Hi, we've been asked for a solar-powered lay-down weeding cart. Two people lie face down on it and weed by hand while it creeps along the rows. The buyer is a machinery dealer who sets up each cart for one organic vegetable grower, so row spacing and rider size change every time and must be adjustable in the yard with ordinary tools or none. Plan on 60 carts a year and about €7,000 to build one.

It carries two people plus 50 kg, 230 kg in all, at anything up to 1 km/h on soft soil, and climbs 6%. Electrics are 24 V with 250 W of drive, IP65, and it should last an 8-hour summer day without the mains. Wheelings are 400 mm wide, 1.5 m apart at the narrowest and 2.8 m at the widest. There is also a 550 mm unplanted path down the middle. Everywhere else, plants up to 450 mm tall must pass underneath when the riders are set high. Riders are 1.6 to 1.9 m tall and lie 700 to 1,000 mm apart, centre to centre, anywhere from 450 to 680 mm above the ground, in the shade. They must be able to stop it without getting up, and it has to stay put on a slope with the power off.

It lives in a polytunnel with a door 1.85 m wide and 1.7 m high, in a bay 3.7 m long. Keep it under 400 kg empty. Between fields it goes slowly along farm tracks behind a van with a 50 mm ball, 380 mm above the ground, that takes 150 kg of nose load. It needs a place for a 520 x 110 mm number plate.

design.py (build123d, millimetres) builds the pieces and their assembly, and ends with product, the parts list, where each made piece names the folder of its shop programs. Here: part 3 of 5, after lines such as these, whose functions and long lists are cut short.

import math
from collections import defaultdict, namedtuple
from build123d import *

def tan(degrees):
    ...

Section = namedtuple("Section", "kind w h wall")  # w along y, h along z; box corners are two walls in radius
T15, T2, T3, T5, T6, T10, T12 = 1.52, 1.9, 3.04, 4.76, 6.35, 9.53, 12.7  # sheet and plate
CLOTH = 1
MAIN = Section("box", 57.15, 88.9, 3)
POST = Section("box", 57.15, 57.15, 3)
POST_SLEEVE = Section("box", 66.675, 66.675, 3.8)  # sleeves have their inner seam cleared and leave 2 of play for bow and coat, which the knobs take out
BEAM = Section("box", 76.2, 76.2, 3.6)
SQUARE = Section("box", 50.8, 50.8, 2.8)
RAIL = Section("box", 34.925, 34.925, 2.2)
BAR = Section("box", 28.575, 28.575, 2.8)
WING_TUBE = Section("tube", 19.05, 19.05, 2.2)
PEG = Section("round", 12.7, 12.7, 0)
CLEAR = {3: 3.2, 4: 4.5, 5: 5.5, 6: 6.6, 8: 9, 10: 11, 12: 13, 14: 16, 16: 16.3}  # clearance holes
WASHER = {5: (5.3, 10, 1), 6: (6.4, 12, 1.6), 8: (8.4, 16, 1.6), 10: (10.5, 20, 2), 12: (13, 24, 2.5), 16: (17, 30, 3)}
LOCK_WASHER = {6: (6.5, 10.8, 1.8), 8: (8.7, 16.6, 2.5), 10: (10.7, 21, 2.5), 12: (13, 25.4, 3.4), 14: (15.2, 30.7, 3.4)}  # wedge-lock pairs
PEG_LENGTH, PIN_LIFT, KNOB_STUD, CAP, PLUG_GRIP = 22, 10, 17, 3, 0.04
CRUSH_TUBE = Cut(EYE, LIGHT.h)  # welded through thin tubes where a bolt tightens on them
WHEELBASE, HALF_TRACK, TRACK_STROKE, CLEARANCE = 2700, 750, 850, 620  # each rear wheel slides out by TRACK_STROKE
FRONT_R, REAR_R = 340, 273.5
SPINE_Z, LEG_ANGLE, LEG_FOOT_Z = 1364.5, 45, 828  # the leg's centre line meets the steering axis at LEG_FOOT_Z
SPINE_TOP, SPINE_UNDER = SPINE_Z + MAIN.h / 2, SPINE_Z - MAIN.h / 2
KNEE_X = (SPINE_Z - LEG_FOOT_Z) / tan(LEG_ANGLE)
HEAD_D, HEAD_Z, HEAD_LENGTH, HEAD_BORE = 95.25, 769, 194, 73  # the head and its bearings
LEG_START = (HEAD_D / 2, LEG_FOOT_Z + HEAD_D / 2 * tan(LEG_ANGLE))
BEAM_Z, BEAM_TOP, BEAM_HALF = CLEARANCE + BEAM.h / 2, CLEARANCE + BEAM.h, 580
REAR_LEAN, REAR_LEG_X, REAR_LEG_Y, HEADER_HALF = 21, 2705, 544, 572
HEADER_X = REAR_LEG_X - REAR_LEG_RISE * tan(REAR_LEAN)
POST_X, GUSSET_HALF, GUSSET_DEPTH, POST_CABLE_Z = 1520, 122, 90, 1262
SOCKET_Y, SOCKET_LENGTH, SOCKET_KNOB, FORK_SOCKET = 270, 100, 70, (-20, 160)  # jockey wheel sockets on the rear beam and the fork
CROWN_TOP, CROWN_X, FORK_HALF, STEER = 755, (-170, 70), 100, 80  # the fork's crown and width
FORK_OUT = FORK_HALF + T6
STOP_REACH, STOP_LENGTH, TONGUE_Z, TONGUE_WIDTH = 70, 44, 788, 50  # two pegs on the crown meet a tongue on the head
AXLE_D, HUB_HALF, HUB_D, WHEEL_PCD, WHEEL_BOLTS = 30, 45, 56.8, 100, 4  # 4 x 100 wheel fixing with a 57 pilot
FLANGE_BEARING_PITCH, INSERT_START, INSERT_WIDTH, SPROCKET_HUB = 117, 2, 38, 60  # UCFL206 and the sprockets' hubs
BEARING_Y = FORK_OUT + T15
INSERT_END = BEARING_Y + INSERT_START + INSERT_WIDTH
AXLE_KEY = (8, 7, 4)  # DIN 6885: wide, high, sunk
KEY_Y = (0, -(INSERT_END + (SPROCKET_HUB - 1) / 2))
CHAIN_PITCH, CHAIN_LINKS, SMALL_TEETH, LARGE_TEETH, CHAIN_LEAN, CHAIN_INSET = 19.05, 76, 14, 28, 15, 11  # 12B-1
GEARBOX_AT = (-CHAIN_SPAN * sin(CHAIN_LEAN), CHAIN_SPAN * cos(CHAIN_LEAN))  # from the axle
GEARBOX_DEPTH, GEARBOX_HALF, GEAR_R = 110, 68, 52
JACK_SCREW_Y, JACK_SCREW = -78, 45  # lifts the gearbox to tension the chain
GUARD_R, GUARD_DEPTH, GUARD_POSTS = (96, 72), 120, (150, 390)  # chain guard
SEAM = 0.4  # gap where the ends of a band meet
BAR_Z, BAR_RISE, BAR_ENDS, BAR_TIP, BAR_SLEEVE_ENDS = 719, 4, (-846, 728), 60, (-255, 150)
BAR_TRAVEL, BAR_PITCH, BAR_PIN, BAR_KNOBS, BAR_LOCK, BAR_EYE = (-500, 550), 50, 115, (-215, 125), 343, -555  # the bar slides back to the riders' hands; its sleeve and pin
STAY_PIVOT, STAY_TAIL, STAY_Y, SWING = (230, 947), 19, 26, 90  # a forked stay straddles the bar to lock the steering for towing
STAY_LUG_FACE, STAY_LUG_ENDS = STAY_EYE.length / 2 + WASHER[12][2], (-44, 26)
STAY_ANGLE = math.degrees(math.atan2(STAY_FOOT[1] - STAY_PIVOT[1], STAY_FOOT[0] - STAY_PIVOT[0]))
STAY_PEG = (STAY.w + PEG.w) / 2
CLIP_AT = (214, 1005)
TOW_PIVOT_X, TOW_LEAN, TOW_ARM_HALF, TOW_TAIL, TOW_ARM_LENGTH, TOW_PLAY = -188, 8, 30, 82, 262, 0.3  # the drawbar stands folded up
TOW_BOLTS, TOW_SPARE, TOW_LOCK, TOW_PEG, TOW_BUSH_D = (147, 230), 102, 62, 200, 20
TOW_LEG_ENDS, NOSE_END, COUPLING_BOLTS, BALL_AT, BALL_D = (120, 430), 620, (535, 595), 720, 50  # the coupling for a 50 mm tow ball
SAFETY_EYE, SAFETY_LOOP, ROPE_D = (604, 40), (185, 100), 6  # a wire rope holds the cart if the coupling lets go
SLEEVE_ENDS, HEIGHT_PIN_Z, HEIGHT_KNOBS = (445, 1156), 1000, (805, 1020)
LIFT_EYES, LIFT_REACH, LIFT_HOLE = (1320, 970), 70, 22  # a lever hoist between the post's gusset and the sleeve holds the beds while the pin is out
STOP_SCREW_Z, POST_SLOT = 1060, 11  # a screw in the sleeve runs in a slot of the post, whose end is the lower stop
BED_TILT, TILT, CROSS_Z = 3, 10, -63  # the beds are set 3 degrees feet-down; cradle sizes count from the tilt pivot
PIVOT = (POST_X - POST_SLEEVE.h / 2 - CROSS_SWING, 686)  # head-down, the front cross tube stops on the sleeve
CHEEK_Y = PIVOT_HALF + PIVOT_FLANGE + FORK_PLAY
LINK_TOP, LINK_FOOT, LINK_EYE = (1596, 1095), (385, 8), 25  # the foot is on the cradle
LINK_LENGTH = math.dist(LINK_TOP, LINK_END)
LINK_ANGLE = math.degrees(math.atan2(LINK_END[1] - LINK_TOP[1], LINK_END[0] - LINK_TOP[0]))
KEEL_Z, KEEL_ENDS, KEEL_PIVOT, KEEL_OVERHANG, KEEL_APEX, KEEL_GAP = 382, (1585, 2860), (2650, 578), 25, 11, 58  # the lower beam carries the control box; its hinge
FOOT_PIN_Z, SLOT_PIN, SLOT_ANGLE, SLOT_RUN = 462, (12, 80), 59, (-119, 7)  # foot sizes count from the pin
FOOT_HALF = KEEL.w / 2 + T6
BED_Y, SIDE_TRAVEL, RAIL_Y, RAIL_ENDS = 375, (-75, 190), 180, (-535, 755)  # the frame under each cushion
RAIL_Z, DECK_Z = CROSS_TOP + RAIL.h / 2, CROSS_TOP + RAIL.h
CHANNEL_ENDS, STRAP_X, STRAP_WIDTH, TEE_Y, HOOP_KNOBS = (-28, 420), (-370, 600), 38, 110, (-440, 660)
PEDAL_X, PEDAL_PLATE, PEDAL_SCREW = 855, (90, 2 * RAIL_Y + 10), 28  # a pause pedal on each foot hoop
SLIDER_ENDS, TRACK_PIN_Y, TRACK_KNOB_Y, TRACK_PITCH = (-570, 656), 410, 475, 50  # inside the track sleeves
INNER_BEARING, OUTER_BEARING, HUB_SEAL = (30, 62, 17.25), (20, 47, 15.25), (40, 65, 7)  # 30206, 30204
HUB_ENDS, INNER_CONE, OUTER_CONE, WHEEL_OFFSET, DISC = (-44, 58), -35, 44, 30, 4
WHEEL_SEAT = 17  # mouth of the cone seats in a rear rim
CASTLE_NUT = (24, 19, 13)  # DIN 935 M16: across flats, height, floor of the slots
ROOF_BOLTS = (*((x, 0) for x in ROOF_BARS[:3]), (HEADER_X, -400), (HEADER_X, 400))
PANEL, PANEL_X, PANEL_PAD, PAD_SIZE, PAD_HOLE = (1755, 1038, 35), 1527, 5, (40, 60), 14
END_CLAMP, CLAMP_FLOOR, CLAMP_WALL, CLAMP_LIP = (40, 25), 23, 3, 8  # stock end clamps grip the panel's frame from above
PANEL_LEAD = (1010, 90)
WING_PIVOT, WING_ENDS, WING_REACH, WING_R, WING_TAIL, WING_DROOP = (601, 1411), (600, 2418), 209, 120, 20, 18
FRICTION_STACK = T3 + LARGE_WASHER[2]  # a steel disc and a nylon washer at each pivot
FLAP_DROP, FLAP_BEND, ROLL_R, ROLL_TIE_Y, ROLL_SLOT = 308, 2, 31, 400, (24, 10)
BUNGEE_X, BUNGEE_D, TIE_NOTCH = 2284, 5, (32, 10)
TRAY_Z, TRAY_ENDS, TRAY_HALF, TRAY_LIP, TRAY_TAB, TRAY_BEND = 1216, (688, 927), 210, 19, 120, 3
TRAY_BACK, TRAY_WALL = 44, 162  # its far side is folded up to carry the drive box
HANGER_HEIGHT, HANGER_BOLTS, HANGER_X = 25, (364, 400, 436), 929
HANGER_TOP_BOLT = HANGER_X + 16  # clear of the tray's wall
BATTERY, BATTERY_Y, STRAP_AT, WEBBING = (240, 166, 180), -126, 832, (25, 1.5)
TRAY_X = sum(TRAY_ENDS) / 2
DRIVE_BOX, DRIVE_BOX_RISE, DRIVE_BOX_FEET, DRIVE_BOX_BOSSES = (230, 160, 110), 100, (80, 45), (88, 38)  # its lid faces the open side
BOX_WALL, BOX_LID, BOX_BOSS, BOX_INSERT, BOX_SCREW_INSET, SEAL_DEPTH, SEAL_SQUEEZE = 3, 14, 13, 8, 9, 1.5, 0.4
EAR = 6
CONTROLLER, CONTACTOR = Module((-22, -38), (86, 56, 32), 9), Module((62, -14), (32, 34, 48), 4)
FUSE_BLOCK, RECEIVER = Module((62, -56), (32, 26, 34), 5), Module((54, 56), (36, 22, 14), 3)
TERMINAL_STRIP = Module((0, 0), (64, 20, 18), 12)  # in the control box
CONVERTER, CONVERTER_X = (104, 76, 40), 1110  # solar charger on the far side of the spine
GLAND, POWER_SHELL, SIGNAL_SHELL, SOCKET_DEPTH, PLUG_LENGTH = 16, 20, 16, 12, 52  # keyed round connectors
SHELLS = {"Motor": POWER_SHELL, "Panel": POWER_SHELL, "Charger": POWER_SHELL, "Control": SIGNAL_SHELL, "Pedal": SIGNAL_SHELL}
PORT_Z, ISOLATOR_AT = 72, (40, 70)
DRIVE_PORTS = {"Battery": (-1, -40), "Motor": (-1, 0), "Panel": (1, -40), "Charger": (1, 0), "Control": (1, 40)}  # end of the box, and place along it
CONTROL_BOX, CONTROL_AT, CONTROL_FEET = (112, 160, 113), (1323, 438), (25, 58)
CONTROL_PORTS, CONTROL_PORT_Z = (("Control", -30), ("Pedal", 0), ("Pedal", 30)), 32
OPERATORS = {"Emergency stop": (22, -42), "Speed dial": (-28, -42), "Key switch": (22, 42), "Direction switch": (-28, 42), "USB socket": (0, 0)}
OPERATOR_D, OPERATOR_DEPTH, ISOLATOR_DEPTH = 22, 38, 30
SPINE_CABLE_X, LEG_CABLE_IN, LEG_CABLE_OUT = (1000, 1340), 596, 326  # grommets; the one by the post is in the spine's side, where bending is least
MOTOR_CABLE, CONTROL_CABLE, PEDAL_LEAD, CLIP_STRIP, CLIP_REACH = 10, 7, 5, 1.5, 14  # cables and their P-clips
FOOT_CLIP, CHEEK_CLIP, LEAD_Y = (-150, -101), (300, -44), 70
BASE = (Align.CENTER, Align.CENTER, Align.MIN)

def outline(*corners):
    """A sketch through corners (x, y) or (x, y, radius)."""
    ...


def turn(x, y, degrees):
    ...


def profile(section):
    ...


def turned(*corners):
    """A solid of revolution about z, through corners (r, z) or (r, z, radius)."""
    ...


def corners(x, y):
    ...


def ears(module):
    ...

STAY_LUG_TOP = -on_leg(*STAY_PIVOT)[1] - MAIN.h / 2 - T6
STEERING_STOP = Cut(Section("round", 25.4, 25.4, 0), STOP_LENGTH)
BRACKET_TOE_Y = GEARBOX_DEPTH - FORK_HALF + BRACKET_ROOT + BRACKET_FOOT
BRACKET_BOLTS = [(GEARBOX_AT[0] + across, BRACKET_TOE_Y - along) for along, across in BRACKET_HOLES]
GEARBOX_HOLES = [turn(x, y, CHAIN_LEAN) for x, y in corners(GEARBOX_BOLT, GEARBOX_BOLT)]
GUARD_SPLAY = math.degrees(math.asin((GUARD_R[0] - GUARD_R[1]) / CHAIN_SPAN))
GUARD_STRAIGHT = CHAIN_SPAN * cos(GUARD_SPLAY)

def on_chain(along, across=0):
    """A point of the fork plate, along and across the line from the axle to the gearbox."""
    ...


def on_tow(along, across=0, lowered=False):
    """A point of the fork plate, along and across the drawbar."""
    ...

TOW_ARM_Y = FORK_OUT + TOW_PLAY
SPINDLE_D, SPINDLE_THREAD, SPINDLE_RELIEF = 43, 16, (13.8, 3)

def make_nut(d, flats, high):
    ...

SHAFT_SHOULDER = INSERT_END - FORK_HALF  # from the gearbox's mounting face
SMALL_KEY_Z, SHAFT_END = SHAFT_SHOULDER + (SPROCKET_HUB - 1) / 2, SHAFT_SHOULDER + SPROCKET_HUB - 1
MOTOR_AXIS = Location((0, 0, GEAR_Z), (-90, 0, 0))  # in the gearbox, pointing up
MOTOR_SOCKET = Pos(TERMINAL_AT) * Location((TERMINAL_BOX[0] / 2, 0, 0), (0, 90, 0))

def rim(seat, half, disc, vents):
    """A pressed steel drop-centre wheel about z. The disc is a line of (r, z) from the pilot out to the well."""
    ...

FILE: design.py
def carcass(seat, half, wall, lining):
    """A hollow tyre on a rim of this seat radius and half width; wall and lining run from the bead to the middle of the tread."""
    outer, inner = [(seat, half - 14), (seat, half, 3), (seat + 17.5, half), *wall], [(seat + 20, half - 12), *lining]
    flip = lambda line: [(r, -z, *rest) for r, z, *rest in line[::-1]]
    return turned(*outer, *flip(outer), *flip(inner)[::-1], *inner[::-1])


def make_rear_rim():
    z = WHEEL_OFFSET
    with BuildPart() as wheel:
        add(rim(165, 55, [(28.5, z), (68, z, 6), (82, z + 17, 8), (104, z + 17, 12), (138, z - 8, 6), (145, z - 16)], (126, 18, 19)))
        with Locations((0, 0, z + DISC)):
            with PolarLocations(WHEEL_PCD / 2, WHEEL_BOLTS, 45):
                Cone(CLEAR[12] / 2, WHEEL_SEAT / 2, (WHEEL_SEAT - CLEAR[12]) / 2 / tan(30), align=(Align.CENTER, Align.CENTER, Align.MAX), mode=Mode.SUBTRACT)
    return wheel.part


def make_rear_tyre():
    grooves = [corner for z in (36, 12) for corner in ((REAR_R, z + 3), (REAR_R - 6, z + 2), (REAR_R - 6, z - 2), (REAR_R, z - 3))]
    return carcass(165, 55, [(225, 77.5, 50), (REAR_R - 3, 67, 18), *grooves], [(225, 68, 40), (REAR_R - 15, 57, 14)])


def make_front_rim():
    return rim(190, 62, [(28.5, 0), (72, 0, 8), (96, 20, 10), (150, 20, 10), (170, 6)], (125, 1, 16))


def make_front_tyre():
    """Two staggered rows of chevron lugs."""
    lugs, root = 16, FRONT_R - 20
    tread = [(root - 8, 58), (root - 30, 70), (root - 30, 82), (FRONT_R - 12, 82), (FRONT_R, 66)]
    with BuildPart() as lug:
        with BuildSketch(Plane.YZ.offset(FRONT_R - 70)):
            add(outline((-10, -9), (10, -9), (52, 45), (64, 84), (40, 84), (28, 48)))
        extrude(amount=72)
    with BuildPart() as tyre:
        rows = (lug.part, lug.part.mirror(Plane.XY))
        add([rows[k % 2].rotate(Axis.Z, 3 + k * 180 / lugs) for k in range(2 * lugs)])
        add(turned(*tread, *[(r, -z) for r, z in tread[::-1]]), mode=Mode.INTERSECT)
        add(carcass(190, 62, [(255, 83, 50), (root - 16, 74), (root - 4, 62), (root, 30)], [(255, 73, 40), (root - 15, 56, 14)]))
    return tyre.part


def make_trailer_hub():
    (z0, z1), (_, inner, inner_wide), (_, outer, outer_wide) = HUB_ENDS, INNER_BEARING, OUTER_BEARING
    with BuildPart() as hub:
        add(turned((HUB_SEAL[1] / 2, z0), (38, z0), (39, INNER_CONE + 24), (33, WHEEL_OFFSET - 11, 6), (64, WHEEL_OFFSET - 11), (64, WHEEL_OFFSET), (HUB_D / 2, WHEEL_OFFSET),
                   (HUB_D / 2, z1 - 1), (HUB_D / 2 - 1, z1), (outer / 2, z1), (outer / 2, OUTER_CONE - outer_wide), (20, OUTER_CONE - outer_wide), (27, INNER_CONE + inner_wide),
                   (inner / 2, INNER_CONE + inner_wide), (inner / 2, INNER_CONE - 1), (HUB_SEAL[1] / 2, INNER_CONE - 1)))
        with Locations((0, 0, WHEEL_OFFSET)):
            with PolarLocations(WHEEL_PCD / 2, WHEEL_BOLTS, 45):
                Cylinder(12 / 2, 22, align=BASE)
    return hub.part


def make_castle_nut():
    with BuildPart() as nut:
        add(make_nut(SPINDLE_THREAD, *CASTLE_NUT[:2]))
        with Locations(*[Location((0, 0, CASTLE_NUT[2]), angle) for angle in (0, 60, 120)]):
            Box(30, 4.5, 8, align=BASE, mode=Mode.SUBTRACT)
    return nut.part


def make_split_pin():
    return turned((0, -14), (1.9, -14), (1.9, 14.2), (2.8, 15.5), (2.8, 18), (0, 19))


def make_grease_cap():
    r = OUTER_BEARING[1] / 2
    return turned((r - 1, -7), (r, -7), (r, 0), (r + 2, 0), (r + 2, 1.5), (r, 1.5), (r, 16, 8), (0, 16), (0, 15), (r - 1, 15, 7))


COUPLING_WALL = 5


def make_coupling():
    """A heavy pressed 50 mm ball coupling about the ball's centre; x points forward and z up."""
    tail, half = COUPLING_BOLTS[0] - BALL_AT - 25, SQUARE.w / 2
    skin = half + COUPLING_WALL
    with BuildPart() as head:
        with BuildSketch(Plane.XZ):
            add(outline((tail, -22), (0, -22), (0, skin), (tail, skin)))
        extrude(amount=skin, both=True)
        add(turned((0, 33), (33, 33, 28), (33, -22), (0, -22)))
        with Locations((tail, 0, half)):
            Box(-tail - 34, 2 * half, 60, align=(Align.MIN, Align.CENTER, Align.MAX), mode=Mode.SUBTRACT)
        add(turned((0, BALL_D / 2 + 0.3), (BALL_D / 2 + 0.3, BALL_D / 2 + 0.3, BALL_D / 2), (BALL_D / 2 + 0.3, -30), (0, -30)), mode=Mode.SUBTRACT)
        with Locations(*[Plane((x - BALL_AT, 0, 0), z_dir=(0, 1, 0)) for x in COUPLING_BOLTS]):
            Hole(CLEAR[12] / 2)
        with BuildSketch(Plane.XZ):
            add(outline((-30, skin), (-42, 60, 8), (-150, 60, 5), (-150, 48, 5), (-68, 48, 6), (-72, skin)))
        extrude(amount=12, both=True)
    return head.part


def make_safety_cable():
    """A loop that hangs along -x from the origin, closed by a pressed ferrule."""
    long, wide = SAFETY_LOOP
    with BuildPart() as rope:
        with BuildLine() as path:
            top = CenterArc((-wide / 2, 0), wide / 2, -90, 180)
            foot = CenterArc((wide / 2 - long, 0), wide / 2, 90, 180)
            Line(top @ 1, foot @ 0)
            Line(foot @ 1, top @ 0)
        with BuildSketch(Plane(top @ 0, z_dir=top % 0)):
            Circle(ROPE_D / 2)
        sweep(path=path.wire())
        with Locations((-long / 2, wide / 2)):
            Cylinder(ROPE_D, 28, rotation=(0, 90, 0))
    return rope.part


LINK_THREAD, LINK_SHANK, LINK_NUT = 16, (18, 150), 8
LINK_FREE, LINK_TRAVEL = 70, (-40, 23)  # from each eye to the barrel, and how far each eye screws in and out


def make_link_eye():
    """An eye with its threaded shank along x. The upper one has a left-hand thread."""
    r = LINK_THREAD / 2
    with BuildPart() as eye:
        Cylinder(17, 16, rotation=(90, 0, 0))
        Cylinder(10, LINK_EYE, rotation=(90, 0, 0))
        with Locations(Plane.YZ):
            add(turned((0, 10), (r - 0.1, 10), (r, LINK_SHANK[0]), (r, LINK_SHANK[1]), (0, LINK_SHANK[1])))
        with Locations(Plane.XZ):
            Hole(12.1 / 2)
    return eye.part


def make_link_barrel():
    """Turned by hand, or with a 22 mm spanner on its flats. The lock nut at its upper end is drawn in one with it"""
    r, start, end = LINK_THREAD / 2, LINK_FREE, LINK_LENGTH - LINK_FREE
    with BuildPart() as barrel:
        with Locations(Plane.YZ):
            add(turned((r, start), (10, start), (12, start + 8), (12, end - 8), (10, end), (r, end)))
            add(make_nut(2 * r, 24, LINK_NUT).moved(Pos(0, 0, start - LINK_NUT)))
        with Locations((LINK_LENGTH / 2, -13, 0), (LINK_LENGTH / 2, 13, 0)):
            Box(30, 4, 24, mode=Mode.SUBTRACT)
    return barrel.part


JOCKEY_OUT, JOCKEY_AXLE, JOCKEY_STUB = 140, (-330, -30), Section("box", 44.45, 44.45, 3)  # from the tip of its stub


def make_jockey_leg():
    """Stowed: the stub points along -x into its socket and the wheel lies toward -y."""
    y, z = JOCKEY_AXLE
    with BuildPart() as leg:
        with BuildSketch(Plane.YZ):
            add(profile(JOCKEY_STUB))
        extrude(amount=JOCKEY_OUT)
        with Locations(Location((JOCKEY_OUT, 0, 0), (-90, 0, 0))):
            add(turned((0, y + 146), (20, y + 146), (20, -120), (24, -120), (24, 300), (6, 306), (6, 335), (0, 335)))
        with Locations((JOCKEY_OUT, 330, -35)):
            Box(12, 10, 82)
        with Locations((JOCKEY_OUT, 360, -68)):
            Cylinder(11, 52, rotation=(90, 0, 0))
        with BuildSketch(Plane.YZ.offset(JOCKEY_OUT)):
            add(outline((y + 146, 28), (y + 146, -28), (y - 16, z - 18, 14), (y - 16, z + 18, 14)))
        extrude(amount=50, both=True)
        with Locations((JOCKEY_OUT, y - 20, 0)):
            Box(90, 160, 200, align=(Align.CENTER, Align.MIN, Align.CENTER), mode=Mode.SUBTRACT)
        with Locations((JOCKEY_OUT, y, z)):
            Cylinder(10, 108, rotation=(0, 90, 0))
    return leg.part


def make_jockey_tyre():
    return turned((58, -30), (92, -46, 30), (130, -34, 26), (130, 34, 26), (92, 46, 30), (58, 30))


def make_jockey_rim():
    return turned((10, -44), (18, -44), (18, -4), (54, -4), (54, -30), (58, -30), (58, 30), (54, 30), (54, 4), (18, 4), (18, 44), (10, 44))


def make_bungee():
    """Its loop lies round the side hoop."""
    with BuildPart() as tie:
        Torus((WING_TUBE.w + BUNGEE_D) / 2, BUNGEE_D / 2, rotation=(0, 90, 0))
        with Locations((0, 0, -(WING_TUBE.w + BUNGEE_D) / 2)):
            add(turned((0, 0), (2, 0), (2, -108), (11, -108, 8.5), (11, -130, 10), (0, -130)))
    return tie.part


def make_roll_tie():
    """Its loop passes through a slot of the flap and round its roll, about y, and is hooked over its ball."""
    r = ROLL_R + CLOTH + BUNGEE_D / 2 - 0.5  # stretched, it presses into the roll
    with BuildPart() as tie:
        Torus(r, BUNGEE_D / 2, rotation=(90, 0, 0))
        with Locations((0, 0, r + 9)):
            Sphere(11)
    return tie.part


def make_panel_clamp():
    """A stock end clamp about its bolt; its lip points along -y over the panel's frame."""
    half, wall, top = END_CLAMP[1] / 2, CLAMP_WALL, PANEL[2]
    with BuildPart() as clamp:
        with BuildSketch(Plane.YZ):
            add(outline((half, 0), (half, CLAMP_FLOOR, 2), (wall - half, CLAMP_FLOOR), (wall - half, top + wall, 2), (-half - CLAMP_LIP, top + wall), (-half - CLAMP_LIP, top),
                        (-half, top), (-half, CLAMP_FLOOR - wall), (half - wall, CLAMP_FLOOR - wall), (half - wall, 0)))
        extrude(amount=END_CLAMP[0] / 2, both=True)
        Hole(CLEAR[8] / 2)
    return clamp.part


# ---------------------------------------------------------------- bought electrics

def make_panel_frame():
    long, wide, high = PANEL
    with BuildPart() as frame:
        Box(*PANEL, align=BASE)
        Box(long - 64, wide - 64, high, align=BASE, mode=Mode.SUBTRACT)
        with Locations((0, 0, 2)):
            Box(long - 20, wide - 20, high, align=BASE, mode=Mode.SUBTRACT)
        add(make_panel_glass(), mode=Mode.SUBTRACT)
    return frame.part


def make_panel_glass():
    with BuildPart() as glass:
        with Locations((0, 0, PANEL[2] - 6)):
            Box(PANEL[0] - 6, PANEL[1] - 6, 4.5, align=BASE)
            with Locations((PANEL_LEAD[0] - PANEL_X, PANEL_LEAD[1])):
                Box(90, 60, 18, align=(Align.CENTER, Align.CENTER, Align.MAX))
    return glass.part


def make_battery():
    with BuildPart() as battery:
        Box(*BATTERY, align=BASE)
        fillet(battery.edges(), 6)
        with Locations((0, 0, BATTERY[2] - 26)):
            Box(BATTERY[0] + 2, BATTERY[1] + 2, 1.5, align=BASE, mode=Mode.SUBTRACT)
            Box(BATTERY[0] - 12, BATTERY[1] - 12, 1.5, align=BASE)
    return battery.part


def make_battery_plug():
    return turned((0, 0), (16, 0), (16, 12), (13, 13), (12, 26), (7, 30), (0, 30))


def make_battery_strap():
    """In the y-z plane, from the tray's top face; a cam buckle and a hanging tail on the outer side."""
    wide, thick = WEBBING
    inner, outer = BATTERY_Y + BATTERY[1] / 2, -TRAY_HALF - TRAY_BEND - T3
    with BuildPart() as strap:
        with BuildSketch(Plane.YZ):
            add(outline((outer - thick, -T3 - thick), (inner + thick, -T3 - thick), (inner + thick, BATTERY[2] + thick, 7), (outer - thick, BATTERY[2] + thick, 12)))
            add(outline((outer, -T3), (inner, -T3), (inner, BATTERY[2], 5.5), (outer, BATTERY[2], 10.5)), mode=Mode.SUBTRACT)
        extrude(amount=wide / 2, both=True)
        with Locations((0, outer - thick - 4, 34)):
            Box(wide + 6, 9, 36)
        with BuildSketch(Plane.XZ.offset(-outer + thick + 2)):
            add(outline((-wide / 2, 20), (-wide / 4, -40), (-3, -88), (3, -88), (wide / 4, -40), (wide / 2, 20)))
        extrude(amount=thick)
    return strap.part


def lid_screws(size):
    return corners(size[0] / 2 - BOX_SCREW_INSET, size[1] / 2 - BOX_SCREW_INSET)


def enclosure(size, feet, openings, bosses=()):
    """The base of a sealed box, with tapped inserts for its lid, its feet and a chassis plate."""
    long, wide, high = size[0], size[1], size[2] - BOX_LID
    with BuildPart() as box:
        with BuildSketch():
            RectangleRounded(long, wide, 7)
        extrude(amount=high)
        with BuildSketch(Plane.XY.offset(BOX_WALL)):
            Rectangle(long - 2 * BOX_WALL, wide - 2 * BOX_WALL)
            with Locations(*lid_screws(size)):
                RectangleRounded(2 * BOX_SCREW_INSET - 3, 2 * BOX_SCREW_INSET - 3, 3, mode=Mode.SUBTRACT)
        extrude(amount=high, mode=Mode.SUBTRACT)
        with Locations(*corners(*feet), *bosses):
            Cylinder(6, BOX_BOSS, align=BASE)
        with Locations(*corners(*feet)):
            Hole(5 / 2, BOX_INSERT)
        with Locations(*[(x, y, BOX_BOSS) for x, y in bosses], *[(x, y, high) for x, y in lid_screws(size)]):
            Hole(4 / 2, BOX_INSERT)
        for at, d in openings:
            with Locations(at):
                Hole(d / 2, BOX_WALL + 1)
    return box.part


def make_lid_seal(size, half=0.8, high=SEAL_DEPTH + SEAL_SQUEEZE):
    """A cord in a groove round the middle of the wall."""
    with BuildPart() as seal:
        with BuildSketch():
            for reach, mode in ((half, Mode.ADD), (-half, Mode.SUBTRACT)):
                RectangleRounded(size[0] - BOX_WALL + 2 * reach, size[1] - BOX_WALL + 2 * reach, 7 - BOX_WALL / 2 + reach, mode=mode)
        extrude(amount=high)
    return seal.part


def lid(size, openings=()):
    with BuildPart() as cover:
        with BuildSketch():
            RectangleRounded(size[0], size[1], 7)
        extrude(amount=BOX_LID)
        fillet(cover.edges().group_by(Axis.Z)[-1], 2.5)
        with BuildSketch():
            Rectangle(size[0] - 2 * BOX_WALL, size[1] - 2 * BOX_WALL)
            with Locations(*lid_screws(size)):
                RectangleRounded(2 * BOX_SCREW_INSET - 3, 2 * BOX_SCREW_INSET - 3, 3, mode=Mode.SUBTRACT)
        extrude(amount=BOX_LID - BOX_WALL, mode=Mode.SUBTRACT)
        with Locations(*lid_screws(size)):
            Hole(CLEAR[4] / 2)
        add(make_lid_seal(size, 1.1, SEAL_DEPTH), mode=Mode.SUBTRACT)
        if openings:
            with Locations(*openings):
                Hole((OPERATOR_D + 0.3) / 2)
    return cover.part


def facing(at, way, x=None):
    """A place whose z points this way."""
    return Location(Plane(at, x_dir=x, z_dir=way))


DRIVE_PORT_AT = {name: facing((end * DRIVE_BOX[0] / 2, y, PORT_Z), (end, 0, 0)) for name, (end, y) in DRIVE_PORTS.items()}
DRIVE_OPENINGS = [(at, SHELLS.get(name, GLAND)) for name, at in DRIVE_PORT_AT.items()]
ISOLATOR = facing((ISOLATOR_AT[0], DRIVE_BOX[1] / 2, ISOLATOR_AT[1]), (0, 1, 0))
CONTROL_PORT_AT = [facing((x, CONTROL_BOX[1] / 2, CONTROL_PORT_Z), (0, 1, 0)) for _, x in CONTROL_PORTS]
CONTROL_OPENINGS = [(at, SIGNAL_SHELL) for at in CONTROL_PORT_AT]


def make_drive_box():
    return enclosure(DRIVE_BOX, DRIVE_BOX_FEET, [*DRIVE_OPENINGS, (ISOLATOR, OPERATOR_D + 0.3)], corners(*DRIVE_BOX_BOSSES))


def make_drive_box_lid():
    return lid(DRIVE_BOX)


def make_control_box():
    return enclosure(CONTROL_BOX, CONTROL_FEET, CONTROL_OPENINGS, ears(TERMINAL_STRIP))


def make_control_box_lid():
    return lid(CONTROL_BOX, OPERATORS.values())


def operator(head, grip=None, depth=OPERATOR_DEPTH):
    """A sealed panel device for a 22 mm hole. Its head is a line of (r, z); a grip is a key or a lever."""
    with BuildPart() as device:
        add(turned((0, -depth), (OPERATOR_D / 2 - 1, -depth), (OPERATOR_D / 2 - 1, -14), (OPERATOR_D / 2, -14), (OPERATOR_D / 2, 0), (14.5, 0), *head))
        if grip:
            with Locations((0, 0, head[-1][1])):
                Box(*grip, align=BASE)
    return device.part


def make_emergency_stop():
    return operator([(14.5, 8), (10, 9), (10, 13), (20, 14), (20, 24, 7), (0, 26)])


def make_speed_dial():
    return operator([(14.5, 4), (13, 5), (12, 19, 3), (0, 19)])


def make_key_switch():
    return operator([(14.5, 6), (12, 8), (0, 8)], (20, 2.5, 18))


def make_direction_switch():
    return operator([(14.5, 8), (13, 10), (0, 10)], (26, 7, 12))


def make_usb_socket():
    return operator([(14.5, 6, 2), (0, 6)])


def make_isolator():
    """Its four contact blocks are drawn as one"""
    return operator([(22, 0.5), (22, 10, 3), (0, 10)], (44, 10, 18), ISOLATOR_DEPTH)


def module_case(size, screw, ribs):
    """A potted unit with a screw ear at each end, and terminals or cooling fins on top."""
    long, wide, high = size
    with BuildPart() as case:
        Box(long, wide, high - 8, align=BASE)
        Box(long + 4 * EAR, min(wide, 16), 2, align=BASE)
        with Locations((0, 0, high - 8)):
            with GridLocations(long / ribs, 0, ribs, 1):
                Box(2.5, wide, 8, align=BASE)
        with Locations((long / 2 + EAR, 0), (-long / 2 - EAR, 0)):
            Hole(CLEAR[screw] / 2)
    return case.part


def make_motor_controller():
    return module_case(CONTROLLER.size, 4, CONTROLLER.ways)


def make_contactor():
    return module_case(CONTACTOR.size, 4, CONTACTOR.ways)


def make_fuse_block():
    return module_case(FUSE_BLOCK.size, 4, FUSE_BLOCK.ways)


def make_receiver():
    return module_case(RECEIVER.size, 4, RECEIVER.ways)


def make_terminal_strip():
    return module_case(TERMINAL_STRIP.size, 4, TERMINAL_STRIP.ways)


def make_converter():
    return module_case(CONVERTER, 5, 11)


def make_transmitter():
    """Plugs into the tip of the steering bar; z points out of the bar and the two buttons face y."""
    with BuildPart() as tip:
        with BuildSketch():
            RectangleRounded(BAR.w, BAR.h, 2 * BAR.wall)
        extrude(amount=BAR_TIP)
        fillet(tip.edges().group_by(Axis.Z)[-1], 3)
        with BuildSketch():
            RectangleRounded(BAR.w - 2 * (BAR.wall - PLUG_GRIP), BAR.h - 2 * (BAR.wall - PLUG_GRIP), BAR.wall + PLUG_GRIP)
        extrude(amount=-25)
        with Locations(*[Plane((0, BAR.h / 2, z), z_dir=(0, 1, 0)) for z in (17, 41)]):
            Cylinder(8, 2.5, align=BASE)
    return tip.part


def pedal_pin():
    with BuildPart() as pin:
        with Locations((-30, 0, 17)):
            Cylinder(2, 76, rotation=(90, 0, 0))
    return pin.part


def make_pedal_base():
    with BuildPart() as base:
        Box(80, 76, 14, align=BASE)
        fillet(base.edges().filter_by(Axis.Z), 6)
        with Locations((0, -PEDAL_SCREW), (0, PEDAL_SCREW)):
            Hole(5 / 2, 10)
        with Locations((-30, -35, 14), (-30, 35, 14)):
            Box(12, 6, 8, align=BASE)
        add(pedal_pin(), mode=Mode.SUBTRACT)
    return base.part


def make_pedal_tread():
    with BuildPart() as tread:
        with BuildSketch(Plane.XZ):
            add(outline((-34, 14), (34, 14), (34, 27, 4), (-34, 21, 2)))
        extrude(amount=32, both=True)
        add(pedal_pin())
    return tread.part


# ---------------------------------------------------------------- where the copies stand, in their order of assembly

PLACES, BODIES, JOINS = defaultdict(list), defaultdict(list), []
SIDES = {-1: "left", 1: "right"}
UP, DOWN, AHEAD, BEHIND = (0, 0, 1), (0, 0, -1), (-1, 0, 0), (1, 0, 0)
UPRIGHT, OVER, ACROSS = Location(Plane.XZ), Rot(180, 0, 0), Rot(0, 0, 90)


def point(frame, *at):
    return [round(v, 3) for v in (frame * Pos(*at)).position]


def heading(frame, way):
    return [round(v, 6) for v in ((frame * Pos(*way)).position - frame.position).normalized()]


def sloped(x, y, z, degrees):
    """A place whose x rises rearward by this angle."""
    return Pos(x, y, z) * Rot(0, -degrees, 0)


def beside(x, z, side, inner, thickness):
    """An upright plate, with its inner face this far to one side of the middle."""
    return Pos(x, side * inner + (thickness if side > 0 else 0), z) * UPRIGHT


def outward(x, z, side, y):
    """A place on a face this far to one side, with z pointing to that side."""
    return facing((x, side * y, z), (0, side, 0), (1, 0, 0))


class Bench:
    """A sub-assembly: it notes each copy's place and body, what it is joined to, and the way it goes in."""

    def __init__(self, name, body, frame=Location()):
        self.name, self.body, self.frame, self.steps = name, body, frame, []

    def note(self, piece, place, body=None):
        PLACES[piece].append(self.frame * place)
        copy = f"{piece}-{len(PLACES[piece])}"
        BODIES[body or self.body].append(copy)
        return copy

    def step(self, copies, way, travel):
        """The way is a direction, a list of moves from the place outward, or how a band or cord is put in place."""
        if isinstance(way, str):
            how = {"in_place": way}
        elif isinstance(way[0], tuple):
            how = {"path": [list(move) for move in way]}
        else:
            how = {"from": heading(self.frame, way), "travel": travel}
        self.steps.append({"put": copies, **how})

    def put(self, piece, places, way=None, travel=60, body=None, **joins):
        """Copies come from `way`, or along their own z. Each keyword names a join and the copies it is made to."""
        places = places if isinstance(places, list) else [places]
        copies = [self.note(piece, place, body) for place in places]
        self.step(copies, way or heading(places[0], UP), travel)
        JOINS.extend([copy, other, kind] for kind, others in joins.items() for copy in copies for other in others)
        return copies

    def unit(self, parts, way, travel=60):
        """The parts (piece, place, body) of one bought unit go in together."""
        copies = [self.note(*part) for part in parts]
        self.step(copies, way, travel)
        return copies

    def take(self, other, way, travel):
        self.steps.append({"group": other.name, "steps": other.steps})
        self.step([f"@{other.name}"], way, travel)

    def bolt(self, d, length, places, washer=None, thickness=None, body=None):
        """Bolts with washers, into tapped holes."""
        self.put(washer or f"Washer M{d}", places, travel=20, body=body)
        return self.put(f"Bolt M{d}x{length}", [at * Pos(0, 0, thickness or WASHER[d][2]) for at in places], travel=length + 10, body=body)

    def locked_bolt(self, d, length, places, body=None):
        """Bolts into tapped holes that turn or shake, with wedge-lock washers."""
        return self.bolt(d, length, places, f"Lock washer M{d}", LOCK_WASHER[d][2], body)

    def bolt_through(self, d, length, places, grip, body=None):
        """Bolts through this much, with lock nuts."""
        self.put(f"Bolt M{d}x{length}", places, travel=length + 10, body=body)
        under = [at * Pos(0, 0, -grip) * OVER for at in places]
        self.put(f"Washer M{d}", under, travel=length - grip + 10, body=body)
        self.put(f"Lock nut M{d}", [at * Pos(0, 0, WASHER[d][2]) for at in under], travel=length - grip + 10, body=body)

    def screw(self, d, length, places, body=None):
        return self.put(f"Screw M{d}x{length}", places, travel=length + 8, body=body)

    def clip(self, piece, screw, length, place):
        self.put(piece, place, travel=20)
        self.screw(screw, length, [place * Pos(0, 0, CLIP_STRIP)])

    def knobs(self, places, sleeve, tube, body=None):
        """Star knobs at places on a sleeve's outside, screwed in as far as the tube within."""
        return self.put("Star knob", [at * Pos(0, 0, (tube.w - sleeve.w) / 2) for at in places], travel=30, body=body)

    def index_pin(self, place, pin_body, body=None):
        return self.unit([("Index body", place, body), ("Index pin", place, pin_body)], heading(place, UP), 30)

    def taper_bearing(self, name, place, cone_body, cup_body, seat, way, travel=50):
        cone, cup = self.unit([(f"{name} cone", place, cone_body), (f"{name} cup", place, cup_body)], way, travel)
        JOINS.append([cup, *seat, "press"])
        return cone

    def sleeve(self, piece, cut, places, tube):
        """Short tubes, each centred on a place and along its z, welded through a tube and dressed flush."""
        return [self.put(piece, at * Pos(0, 0, -cut.length / 2) * Rot(0, -90, 0), heading(at, UP), cut.length + 10, weld=tube)[0] for at in places]

    def friction_hinge(self, place):
        """A bolt draws a hoop's disc and a nylon washer against a tab, at 6 N m; the place is the middle of the hoop's eye."""
        half = CRUSH_TUBE.length / 2
        washer, = self.put("Friction washer", place * Pos(0, 0, -half - FRICTION_STACK), heading(place, BEHIND), 30)
        self.put("Washer M8", place * Pos(0, 0, half), travel=30)
        self.bolt_through(8, 50, [place * Pos(0, 0, half + WASHER[8][2])], WASHER[8][2] + 2 * half + FRICTION_STACK + T5)
        return washer


LEG = sloped(LEG_START[0], 0, LEG_START[1], LEG_ANGLE)
REAR = {side: Pos(WHEELBASE, 0, 0) * Rot(0, 0, 90 - 90 * side) for side in SIDES}  # each carrier is the other turned round
STAY_FRAME = sloped(STAY_PIVOT[0], 0, STAY_PIVOT[1], STAY_ANGLE)
CLIP_FRAME = sloped(CLIP_AT[0], -MAIN.w / 2, CLIP_AT[1], LEG_ANGLE - 90) * UPRIGHT
BAR_FRAME = sloped(0, 0, BAR_Z, BAR_RISE)
TOW_FRAME = sloped(TOW_PIVOT_X, 0, FRONT_R, 90 + TOW_LEAN)
WHEEL_FRAME = Pos(0, 0, FRONT_R) * UPRIGHT * Rot(0, 0, 90 + CHAIN_LEAN)  # x toward the gearbox, z to the left
GEARBOX_FRAME = Pos(GEARBOX_AT[0], -FORK_HALF, FRONT_R + GEARBOX_AT[1]) * UPRIGHT

CRADLE = sloped(PIVOT[0], 0, PIVOT[1], -BED_TILT)
BED = {side: CRADLE * Pos(0, side * BED_Y, 0) for side in SIDES}
WING = {side: Pos(sum(WING_ENDS) / 2, side * WING_PIVOT[0], WING_PIVOT[1]) * Rot(0, 0, 90 * side) for side in SIDES}  # x outboard
CONTROL_FRAME = facing((CONTROL_AT[0], 0, CONTROL_AT[1]), (-1, 0, 1), (1, 0, 1))
DRIVE_BOX_FRAME = outward(TRAY_X, TRAY_Z + DRIVE_BOX_RISE, 1, TRAY_BACK + TRAY_BEND + T3)  # y points down
LOCK_PLATE_AT = {side: TOW_FRAME * facing((-TOW_LOCK, side * (TOW_ARM_Y + T12), T10 / 2), DOWN, (0, side, 0)) for side in SIDES}
BAR_PIN_AT = BAR_FRAME * Pos(BAR_PIN, 0, RAIL.h / 2)
BAR_KNOBS_AT = [BAR_FRAME * outward(x, 0, -1, RAIL.w / 2) for x in BAR_KNOBS]
HEIGHT_PIN_AT = outward(POST_X, HEIGHT_PIN_Z, 1, POST_SLEEVE.w / 2)
HEIGHT_KNOBS_AT = [facing((POST_X - POST_SLEEVE.h / 2, 0, z), AHEAD) for z in HEIGHT_KNOBS]
TRACK_PIN_AT, TRACK_KNOB_AT = ({side: REAR[side] * Pos(-BEAM.w / 2, y, BEAM_TOP) for side in SIDES} for y in (TRACK_PIN_Y, TRACK_KNOB_Y))
SOCKET_KNOBS_AT = [Pos(WHEELBASE + BEAM.w + SOCKET_KNOB, side * SOCKET_Y, BEAM_Z + SQUARE.h / 2) for side in SIDES]
STOP_SCREW_AT = facing((POST_X + POST_SLEEVE.h / 2, 0, STOP_SCREW_Z), BEHIND, UP)
LIFT_EYES_AT = [facing((POST_X + T6 / 2, -face, z), AHEAD, (0, -1, 0)) for z, face in zip(LIFT_EYES, (MAIN.w / 2 + T5, POST_SLEEVE.w / 2))]
LINK_FRAME = sloped(LINK_TOP[0], 0, LINK_TOP[1], LINK_ANGLE)
MOTOR_FRAME = GEARBOX_FRAME * MOTOR_AXIS
CONVERTER_AT = outward(CONVERTER_X, SPINE_Z, 1, MAIN.w / 2)
FOOT_CLIP_AT = outward(POST_X + FOOT_CLIP[0], FOOT_PIN_Z + FOOT_CLIP[1], 1, FOOT_HALF + T5) * Rot(0, 0, -90)
CHEEK_CLIP_AT = {side: outward(*CHEEK_CLIP, side, CHEEK_Y + T6) * Rot(0, 0, 90 * side) for side in SIDES}  # on the cradle
BED_CLIP_AT = {side: Pos(STRAP_X[1], -side * LEAD_Y, DECK_Z - T5) * OVER * Rot(0, 0, 90 * side) for side in SIDES}  # on the bed
NAMED = {}  # copies of shared pieces that stops and locks refer to


def weld_frame(cart):
    """All welds are MIG fillets, made before the powder coat."""
    sleeves = []
    for side in SIDES:
        sleeves += cart.put("Track sleeve", REAR[side] * Pos(-BEAM.w / 2, -BEAM_HALF, BEAM_Z) * ACROSS, UP, 120, weld=sleeves)
        cart.put("Weld nut M20", TRACK_PIN_AT[side], weld=sleeves[-1:])
        cart.put("Weld nut M10", TRACK_KNOB_AT[side], weld=sleeves[-1:])
    cart.put("Centre saddle", Pos(WHEELBASE, 0, BEAM_TOP), weld=sleeves)
    legs = []
    for side, knob in zip(SIDES, SOCKET_KNOBS_AT):
        cart.put("Beam ear", beside(*KEEL_PIVOT, side, KEEL_GAP / 2, T6), DOWN, weld=sleeves)
        socket = cart.put("Jockey socket", Pos(WHEELBASE + BEAM.w, side * SOCKET_Y, BEAM_Z), BEHIND, weld=sleeves[:1])
        cart.put("Weld nut M10", knob, weld=socket)
        saddle = cart.put("Leg saddle", Pos(WHEELBASE, side * REAR_LEG_Y, BEAM_TOP), weld=sleeves)
        legs += cart.put("Rear leg", sloped(HEADER_X, side * REAR_LEG_Y, SPINE_UNDER, REAR_LEAN - 90), UP, weld=saddle)
    header = cart.put("Header", Pos(HEADER_X, -HEADER_HALF, SPINE_Z) * ACROSS, weld=legs)
    spine = cart.put("Spine", Pos(KNEE_X, 0, SPINE_Z), AHEAD, weld=header)
    post = cart.put("Centre post", sloped(POST_X, 0, SPINE_UNDER, -90), DOWN, weld=spine)
    leg = cart.put("Front leg", LEG, AHEAD, 100, weld=spine)
    head = cart.put("Head tube", Pos(0, 0, HEAD_Z), AHEAD, weld=leg)
    for side in SIDES:
        cart.put("Post gusset", beside(POST_X, SPINE_UNDER, side, MAIN.w / 2, T5), (0, side, 0), weld=spine + post)
        cart.put("Head cheek", beside(*LEG_START, side, MAIN.w / 2, T5), (0, side, 0), weld=leg + head)
    cart.put("Lift eye", LIFT_EYES_AT[0], (0, -1, 0), weld=["Post gusset-1"])
    cart.put("Stop tongue", Pos(0, 0, TONGUE_Z), BEHIND, weld=head)
    clevis, off_leg = sloped(STAY_PIVOT[0], 0, STAY_PIVOT[1], LEG_ANGLE), (1, 0, -1)
    base = cart.put("Stay base", clevis * Pos(0, 0, STAY_LUG_TOP), off_leg, weld=leg)
    for side in SIDES:
        lug = cart.put("Stay lug", clevis * beside(0, 0, side, STAY_LUG_FACE, T5), off_leg, weld=base)
        peg = STAY_FRAME * outward(STAY_PEG, -STAY_PEG, side, STAY_LUG_FACE) * Rot(0, 90, 0)
        NAMED[f"stay peg {side}"], = cart.put("Stop peg", peg, off_leg, weld=lug)

    for side in SIDES:
        cart.put("Header cap", outward(HEADER_X, SPINE_Z, side, HEADER_HALF), press=header)
        cart.put("Sleeve cap", REAR[side] * outward(-BEAM.w / 2, BEAM_Z, -1, BEAM_HALF), press=[sleeves[side > 0]])
        cart.put("Rivet nut M5", CONVERTER_AT * Pos(side * (CONVERTER[0] / 2 + EAR), 0, 0), crimp=spine)
        cart.put("Rivet nut M8", [outward(x, TRAY_Z + HANGER_HEIGHT / 2, side, MAIN.w / 2) for x in HANGER_BOLTS], crimp=leg)
        cart.put("Rivet nut M8", outward(HANGER_TOP_BOLT, SPINE_Z, side, MAIN.w / 2), crimp=spine)
    for x, y in ROOF_BOLTS:
        cart.put("Rivet nut M8", Pos(x, y, SPINE_TOP), crimp=header if y else spine)
    cart.put("Grommet", Pos(SPINE_CABLE_X[0], 0, SPINE_UNDER) * OVER, snap=spine)
    cart.put("Grommet", outward(SPINE_CABLE_X[1], SPINE_Z, -1, MAIN.w / 2), snap=spine)
    cart.put("Grommet", LEG * Pos(LEG_CABLE_IN, 0, -MAIN.h / 2) * OVER, snap=leg)
    cart.put("Grommet", LEG * outward(LEG_CABLE_OUT, 0, -1, MAIN.w / 2), snap=leg)
    cart.put("Cord grip", facing((POST_X - POST.h / 2, 0, POST_CABLE_Z), AHEAD), snap=post)
    cart.put("Rivet nut M5", CLIP_FRAME, crimp=leg)
    cart.clip("Cable clip", 5, 10, CLIP_FRAME)


def build_fork():
    fork = Bench("fork", "fork")
    crown = fork.put("Crown", Pos(0, 0, CROWN_TOP - T12))
    fork.put("Stem", Pos(0, 0, CROWN_TOP), weld=crown)
    stops = [turn(STOP_REACH, side * (TONGUE_WIDTH + STEERING_STOP.section.w) / 2, side * STEER) for side in SIDES]
    fork.put("Steering stop", [sloped(*at, CROWN_TOP, 90) for at in stops], UP, weld=crown)
    hangers = [fork.put("Sleeve hanger", beside(0, BAR_Z, side, RAIL.w / 2, T5), DOWN, weld=crown)[0] for side in SIDES]
    sleeve = fork.put("Bar sleeve", BAR_FRAME * Pos(BAR_SLEEVE_ENDS[0], 0, 0), DOWN, weld=hangers)
    fork.put("Weld nut M20", BAR_PIN_AT, weld=sleeve)
    fork.put("Weld nut M10", BAR_KNOBS_AT, weld=sleeve)
    reach = TOW_ARM_HALF + PEG.w / 2
    for side, name in zip(SIDES, ("Drive plate", "Lock side plate")):
        cheek = Bench(name.lower(), "fork", Pos(0, 0, FRONT_R))
        plate = cheek.put(name, beside(0, 0, side, FORK_HALF, T6))
        cheek.put("Weld nut M14", [outward(*on_chain(way * FLANGE_BEARING_PITCH / 2), side, FORK_HALF) * OVER for way in SIDES], weld=plate)
        cheek.put("Weld nut M12", outward(*on_tow(0), side, FORK_HALF) * OVER, weld=plate)
        if side > 0:  # the jockey wheel plugs in here to lift the coupling onto the ball
            at = Pos(FORK_SOCKET[0], FORK_OUT, FORK_SOCKET[1]) * ACROSS
            socket = cheek.put("Jockey socket", at, (0, 1, 0), weld=plate)
            cheek.put("Weld nut M10", at * Pos(SOCKET_KNOB, 0, SQUARE.h / 2), weld=socket)
            cheek.put("Square cap", at * facing((SOCKET_LENGTH, 0, 0), BEHIND, UP), press=socket)
        pegs = [outward(*at, side, FORK_OUT) * Rot(0, -90, 0) for at in (on_tow(TOW_PEG, -reach), on_tow(-TOW_LOCK, -reach, True))]
        NAMED["drawbar pegs"] = cheek.put("Stop peg", pegs, (0, side, 0), weld=plate)
        fork.take(cheek, (0, side, 0), 60)
        JOINS.append([*plate, *crown, "weld"])

    wheel = Bench("front wheel", "front wheel", WHEEL_FRAME)
    hub = wheel.put("Front hub", Location())
    wheel.put("Hub flange", Pos(0, 0, -T12), DOWN, weld=hub)
    wheel.unit([("Front rim", Location()), ("Front tyre", Rot(0, 0, -90 - CHAIN_LEAN))], UP, 150)
    wheel.locked_bolt(12, 20, [Pos(*turn(WHEEL_PCD / 2, 0, 45 + k * 360 / WHEEL_BOLTS), DISC) for k in range(WHEEL_BOLTS)])
    key_at = lambda z: Pos(AXLE_D / 2 - AXLE_KEY[2], 0, z) * Rot(0, 90, 0)
    axle = Bench("axle", "front wheel", WHEEL_FRAME)
    shaft = axle.put("Front axle", OVER)
    axle.put("Hub key", key_at(-KEY_Y[0]), press=shaft)
    wheel.take(axle, UP, 300)
    for turned_over in (Location(), OVER):
        out = heading(turned_over, UP)
        wheel.put("Axle spacer", turned_over * Pos(0, 0, HUB_HALF) * Rot(0, -90, 0), out, 170)
        wheel.put("Dropout cover", turned_over * Pos(0, 0, FORK_OUT), out, 110, "fork")
        wheel.unit([("Flange bearing", turned_over * Pos(0, 0, BEARING_Y), "fork"), ("Bearing insert", turned_over * Pos(0, 0, BEARING_Y))], out, 110)
    fork.take(wheel, BEHIND, 480)
    for side, end in zip(SIDES, (INSERT_END + SPROCKET_HUB, INSERT_END)):
        at = WHEEL_FRAME if side < 0 else WHEEL_FRAME * OVER
        fork.locked_bolt(14, 35, [at * Pos(way * FLANGE_BEARING_PITCH / 2, 0, BEARING_Y + 13) for way in SIDES])
        if side < 0:
            fork.put("Sprocket key", at * key_at(-KEY_Y[1]), travel=15, body="front wheel", press=shaft)
            fork.put("Large sprocket", at * Pos(0, 0, INSERT_END), travel=70, body="front wheel")
        fork.put("Axle end washer", at * Pos(0, 0, end), body="front wheel")
        fork.locked_bolt(10, 20, [at * Pos(0, 0, end + 4)], "front wheel")

    jack = Pos(GEARBOX_AT[0], JACK_SCREW_Y, 0)
    fork.put(f"Bolt M10x{JACK_SCREW}", jack * Pos(0, 0, FRONT_R + GEARBOX_AT[1] - GEARBOX_HALF - JACK_SCREW) * OVER, travel=JACK_SCREW + 5)
    fork.put("Jam nut", jack * Pos(0, 0, CROWN_TOP), travel=30)
    output = GEARBOX_FRAME * Rot(0, 0, 90 + CHAIN_LEAN)
    fork.unit([("Gearbox case", GEARBOX_FRAME), ("Gearbox output", output, "gearbox output"), ("Motor stator", MOTOR_FRAME),
               ("Motor rotor", MOTOR_FRAME, "motor rotor"), ("Motor brake", MOTOR_FRAME)], (0, 1, 0), 340)
    fork.put("Motor socket", MOTOR_FRAME * MOTOR_SOCKET, travel=20)
    fork.locked_bolt(8, 25, [GEARBOX_FRAME * Pos(x, y, T6) for x, y in GEARBOX_HOLES])
    fork.put("Gearbox bracket", Pos(GEARBOX_AT[0], BRACKET_TOE_Y, CROWN_TOP) * Rot(0, 0, -90), (0, 1, 0))
    fork.locked_bolt(8, 20, [Pos(*at, CROWN_TOP + T5) for at in BRACKET_BOLTS])
    fork.locked_bolt(8, 20, [GEARBOX_FRAME * Pos(x, y, -GEARBOX_DEPTH - T5) * OVER for x, y in GEARBOX_HOLES])
    fork.put("Sprocket key", output * key_at(SMALL_KEY_Z), travel=15, body="gearbox output", press=["Gearbox output-1"])
    fork.put("Small sprocket", output * Pos(0, 0, SHAFT_SHOULDER), travel=70, body="gearbox output")
    fork.put("Axle end washer", output * Pos(0, 0, SHAFT_SHOULDER + SPROCKET_HUB), body="gearbox output")
    fork.locked_bolt(10, 20, [output * Pos(0, 0, SHAFT_SHOULDER + SPROCKET_HUB + 4)], "gearbox output")
    fork.put("Chain", WHEEL_FRAME * Pos(0, 0, INSERT_END + CHAIN_INSET), "wound")  # laid on open and closed with a connecting link

    guard = Bench("chain guard", "fork", WHEEL_FRAME * Pos(0, 0, FORK_OUT))
    cover = guard.put("Guard cover", Pos(0, 0, GUARD_DEPTH))
    guard.put("Guard post", [sloped(x, 0, 0, 90) for x in GUARD_POSTS], DOWN, weld=cover)
    start = turn(GUARD_R[0] + T15, (GUARD_STRAIGHT + SEAM) / 2, GUARD_SPLAY - 90)
    guard.put("Guard band", Pos(*start, GUARD_DEPTH / 2) * Rot(0, 0, GUARD_SPLAY) * Rot(-90, 0, 0), DOWN, 120, weld=cover)
    fork.take(guard, (0, -1, 0), 120)
    fork.locked_bolt(6, 130, [guard.frame * Pos(x, 0, GUARD_DEPTH + T15) for x in GUARD_POSTS])
    return fork
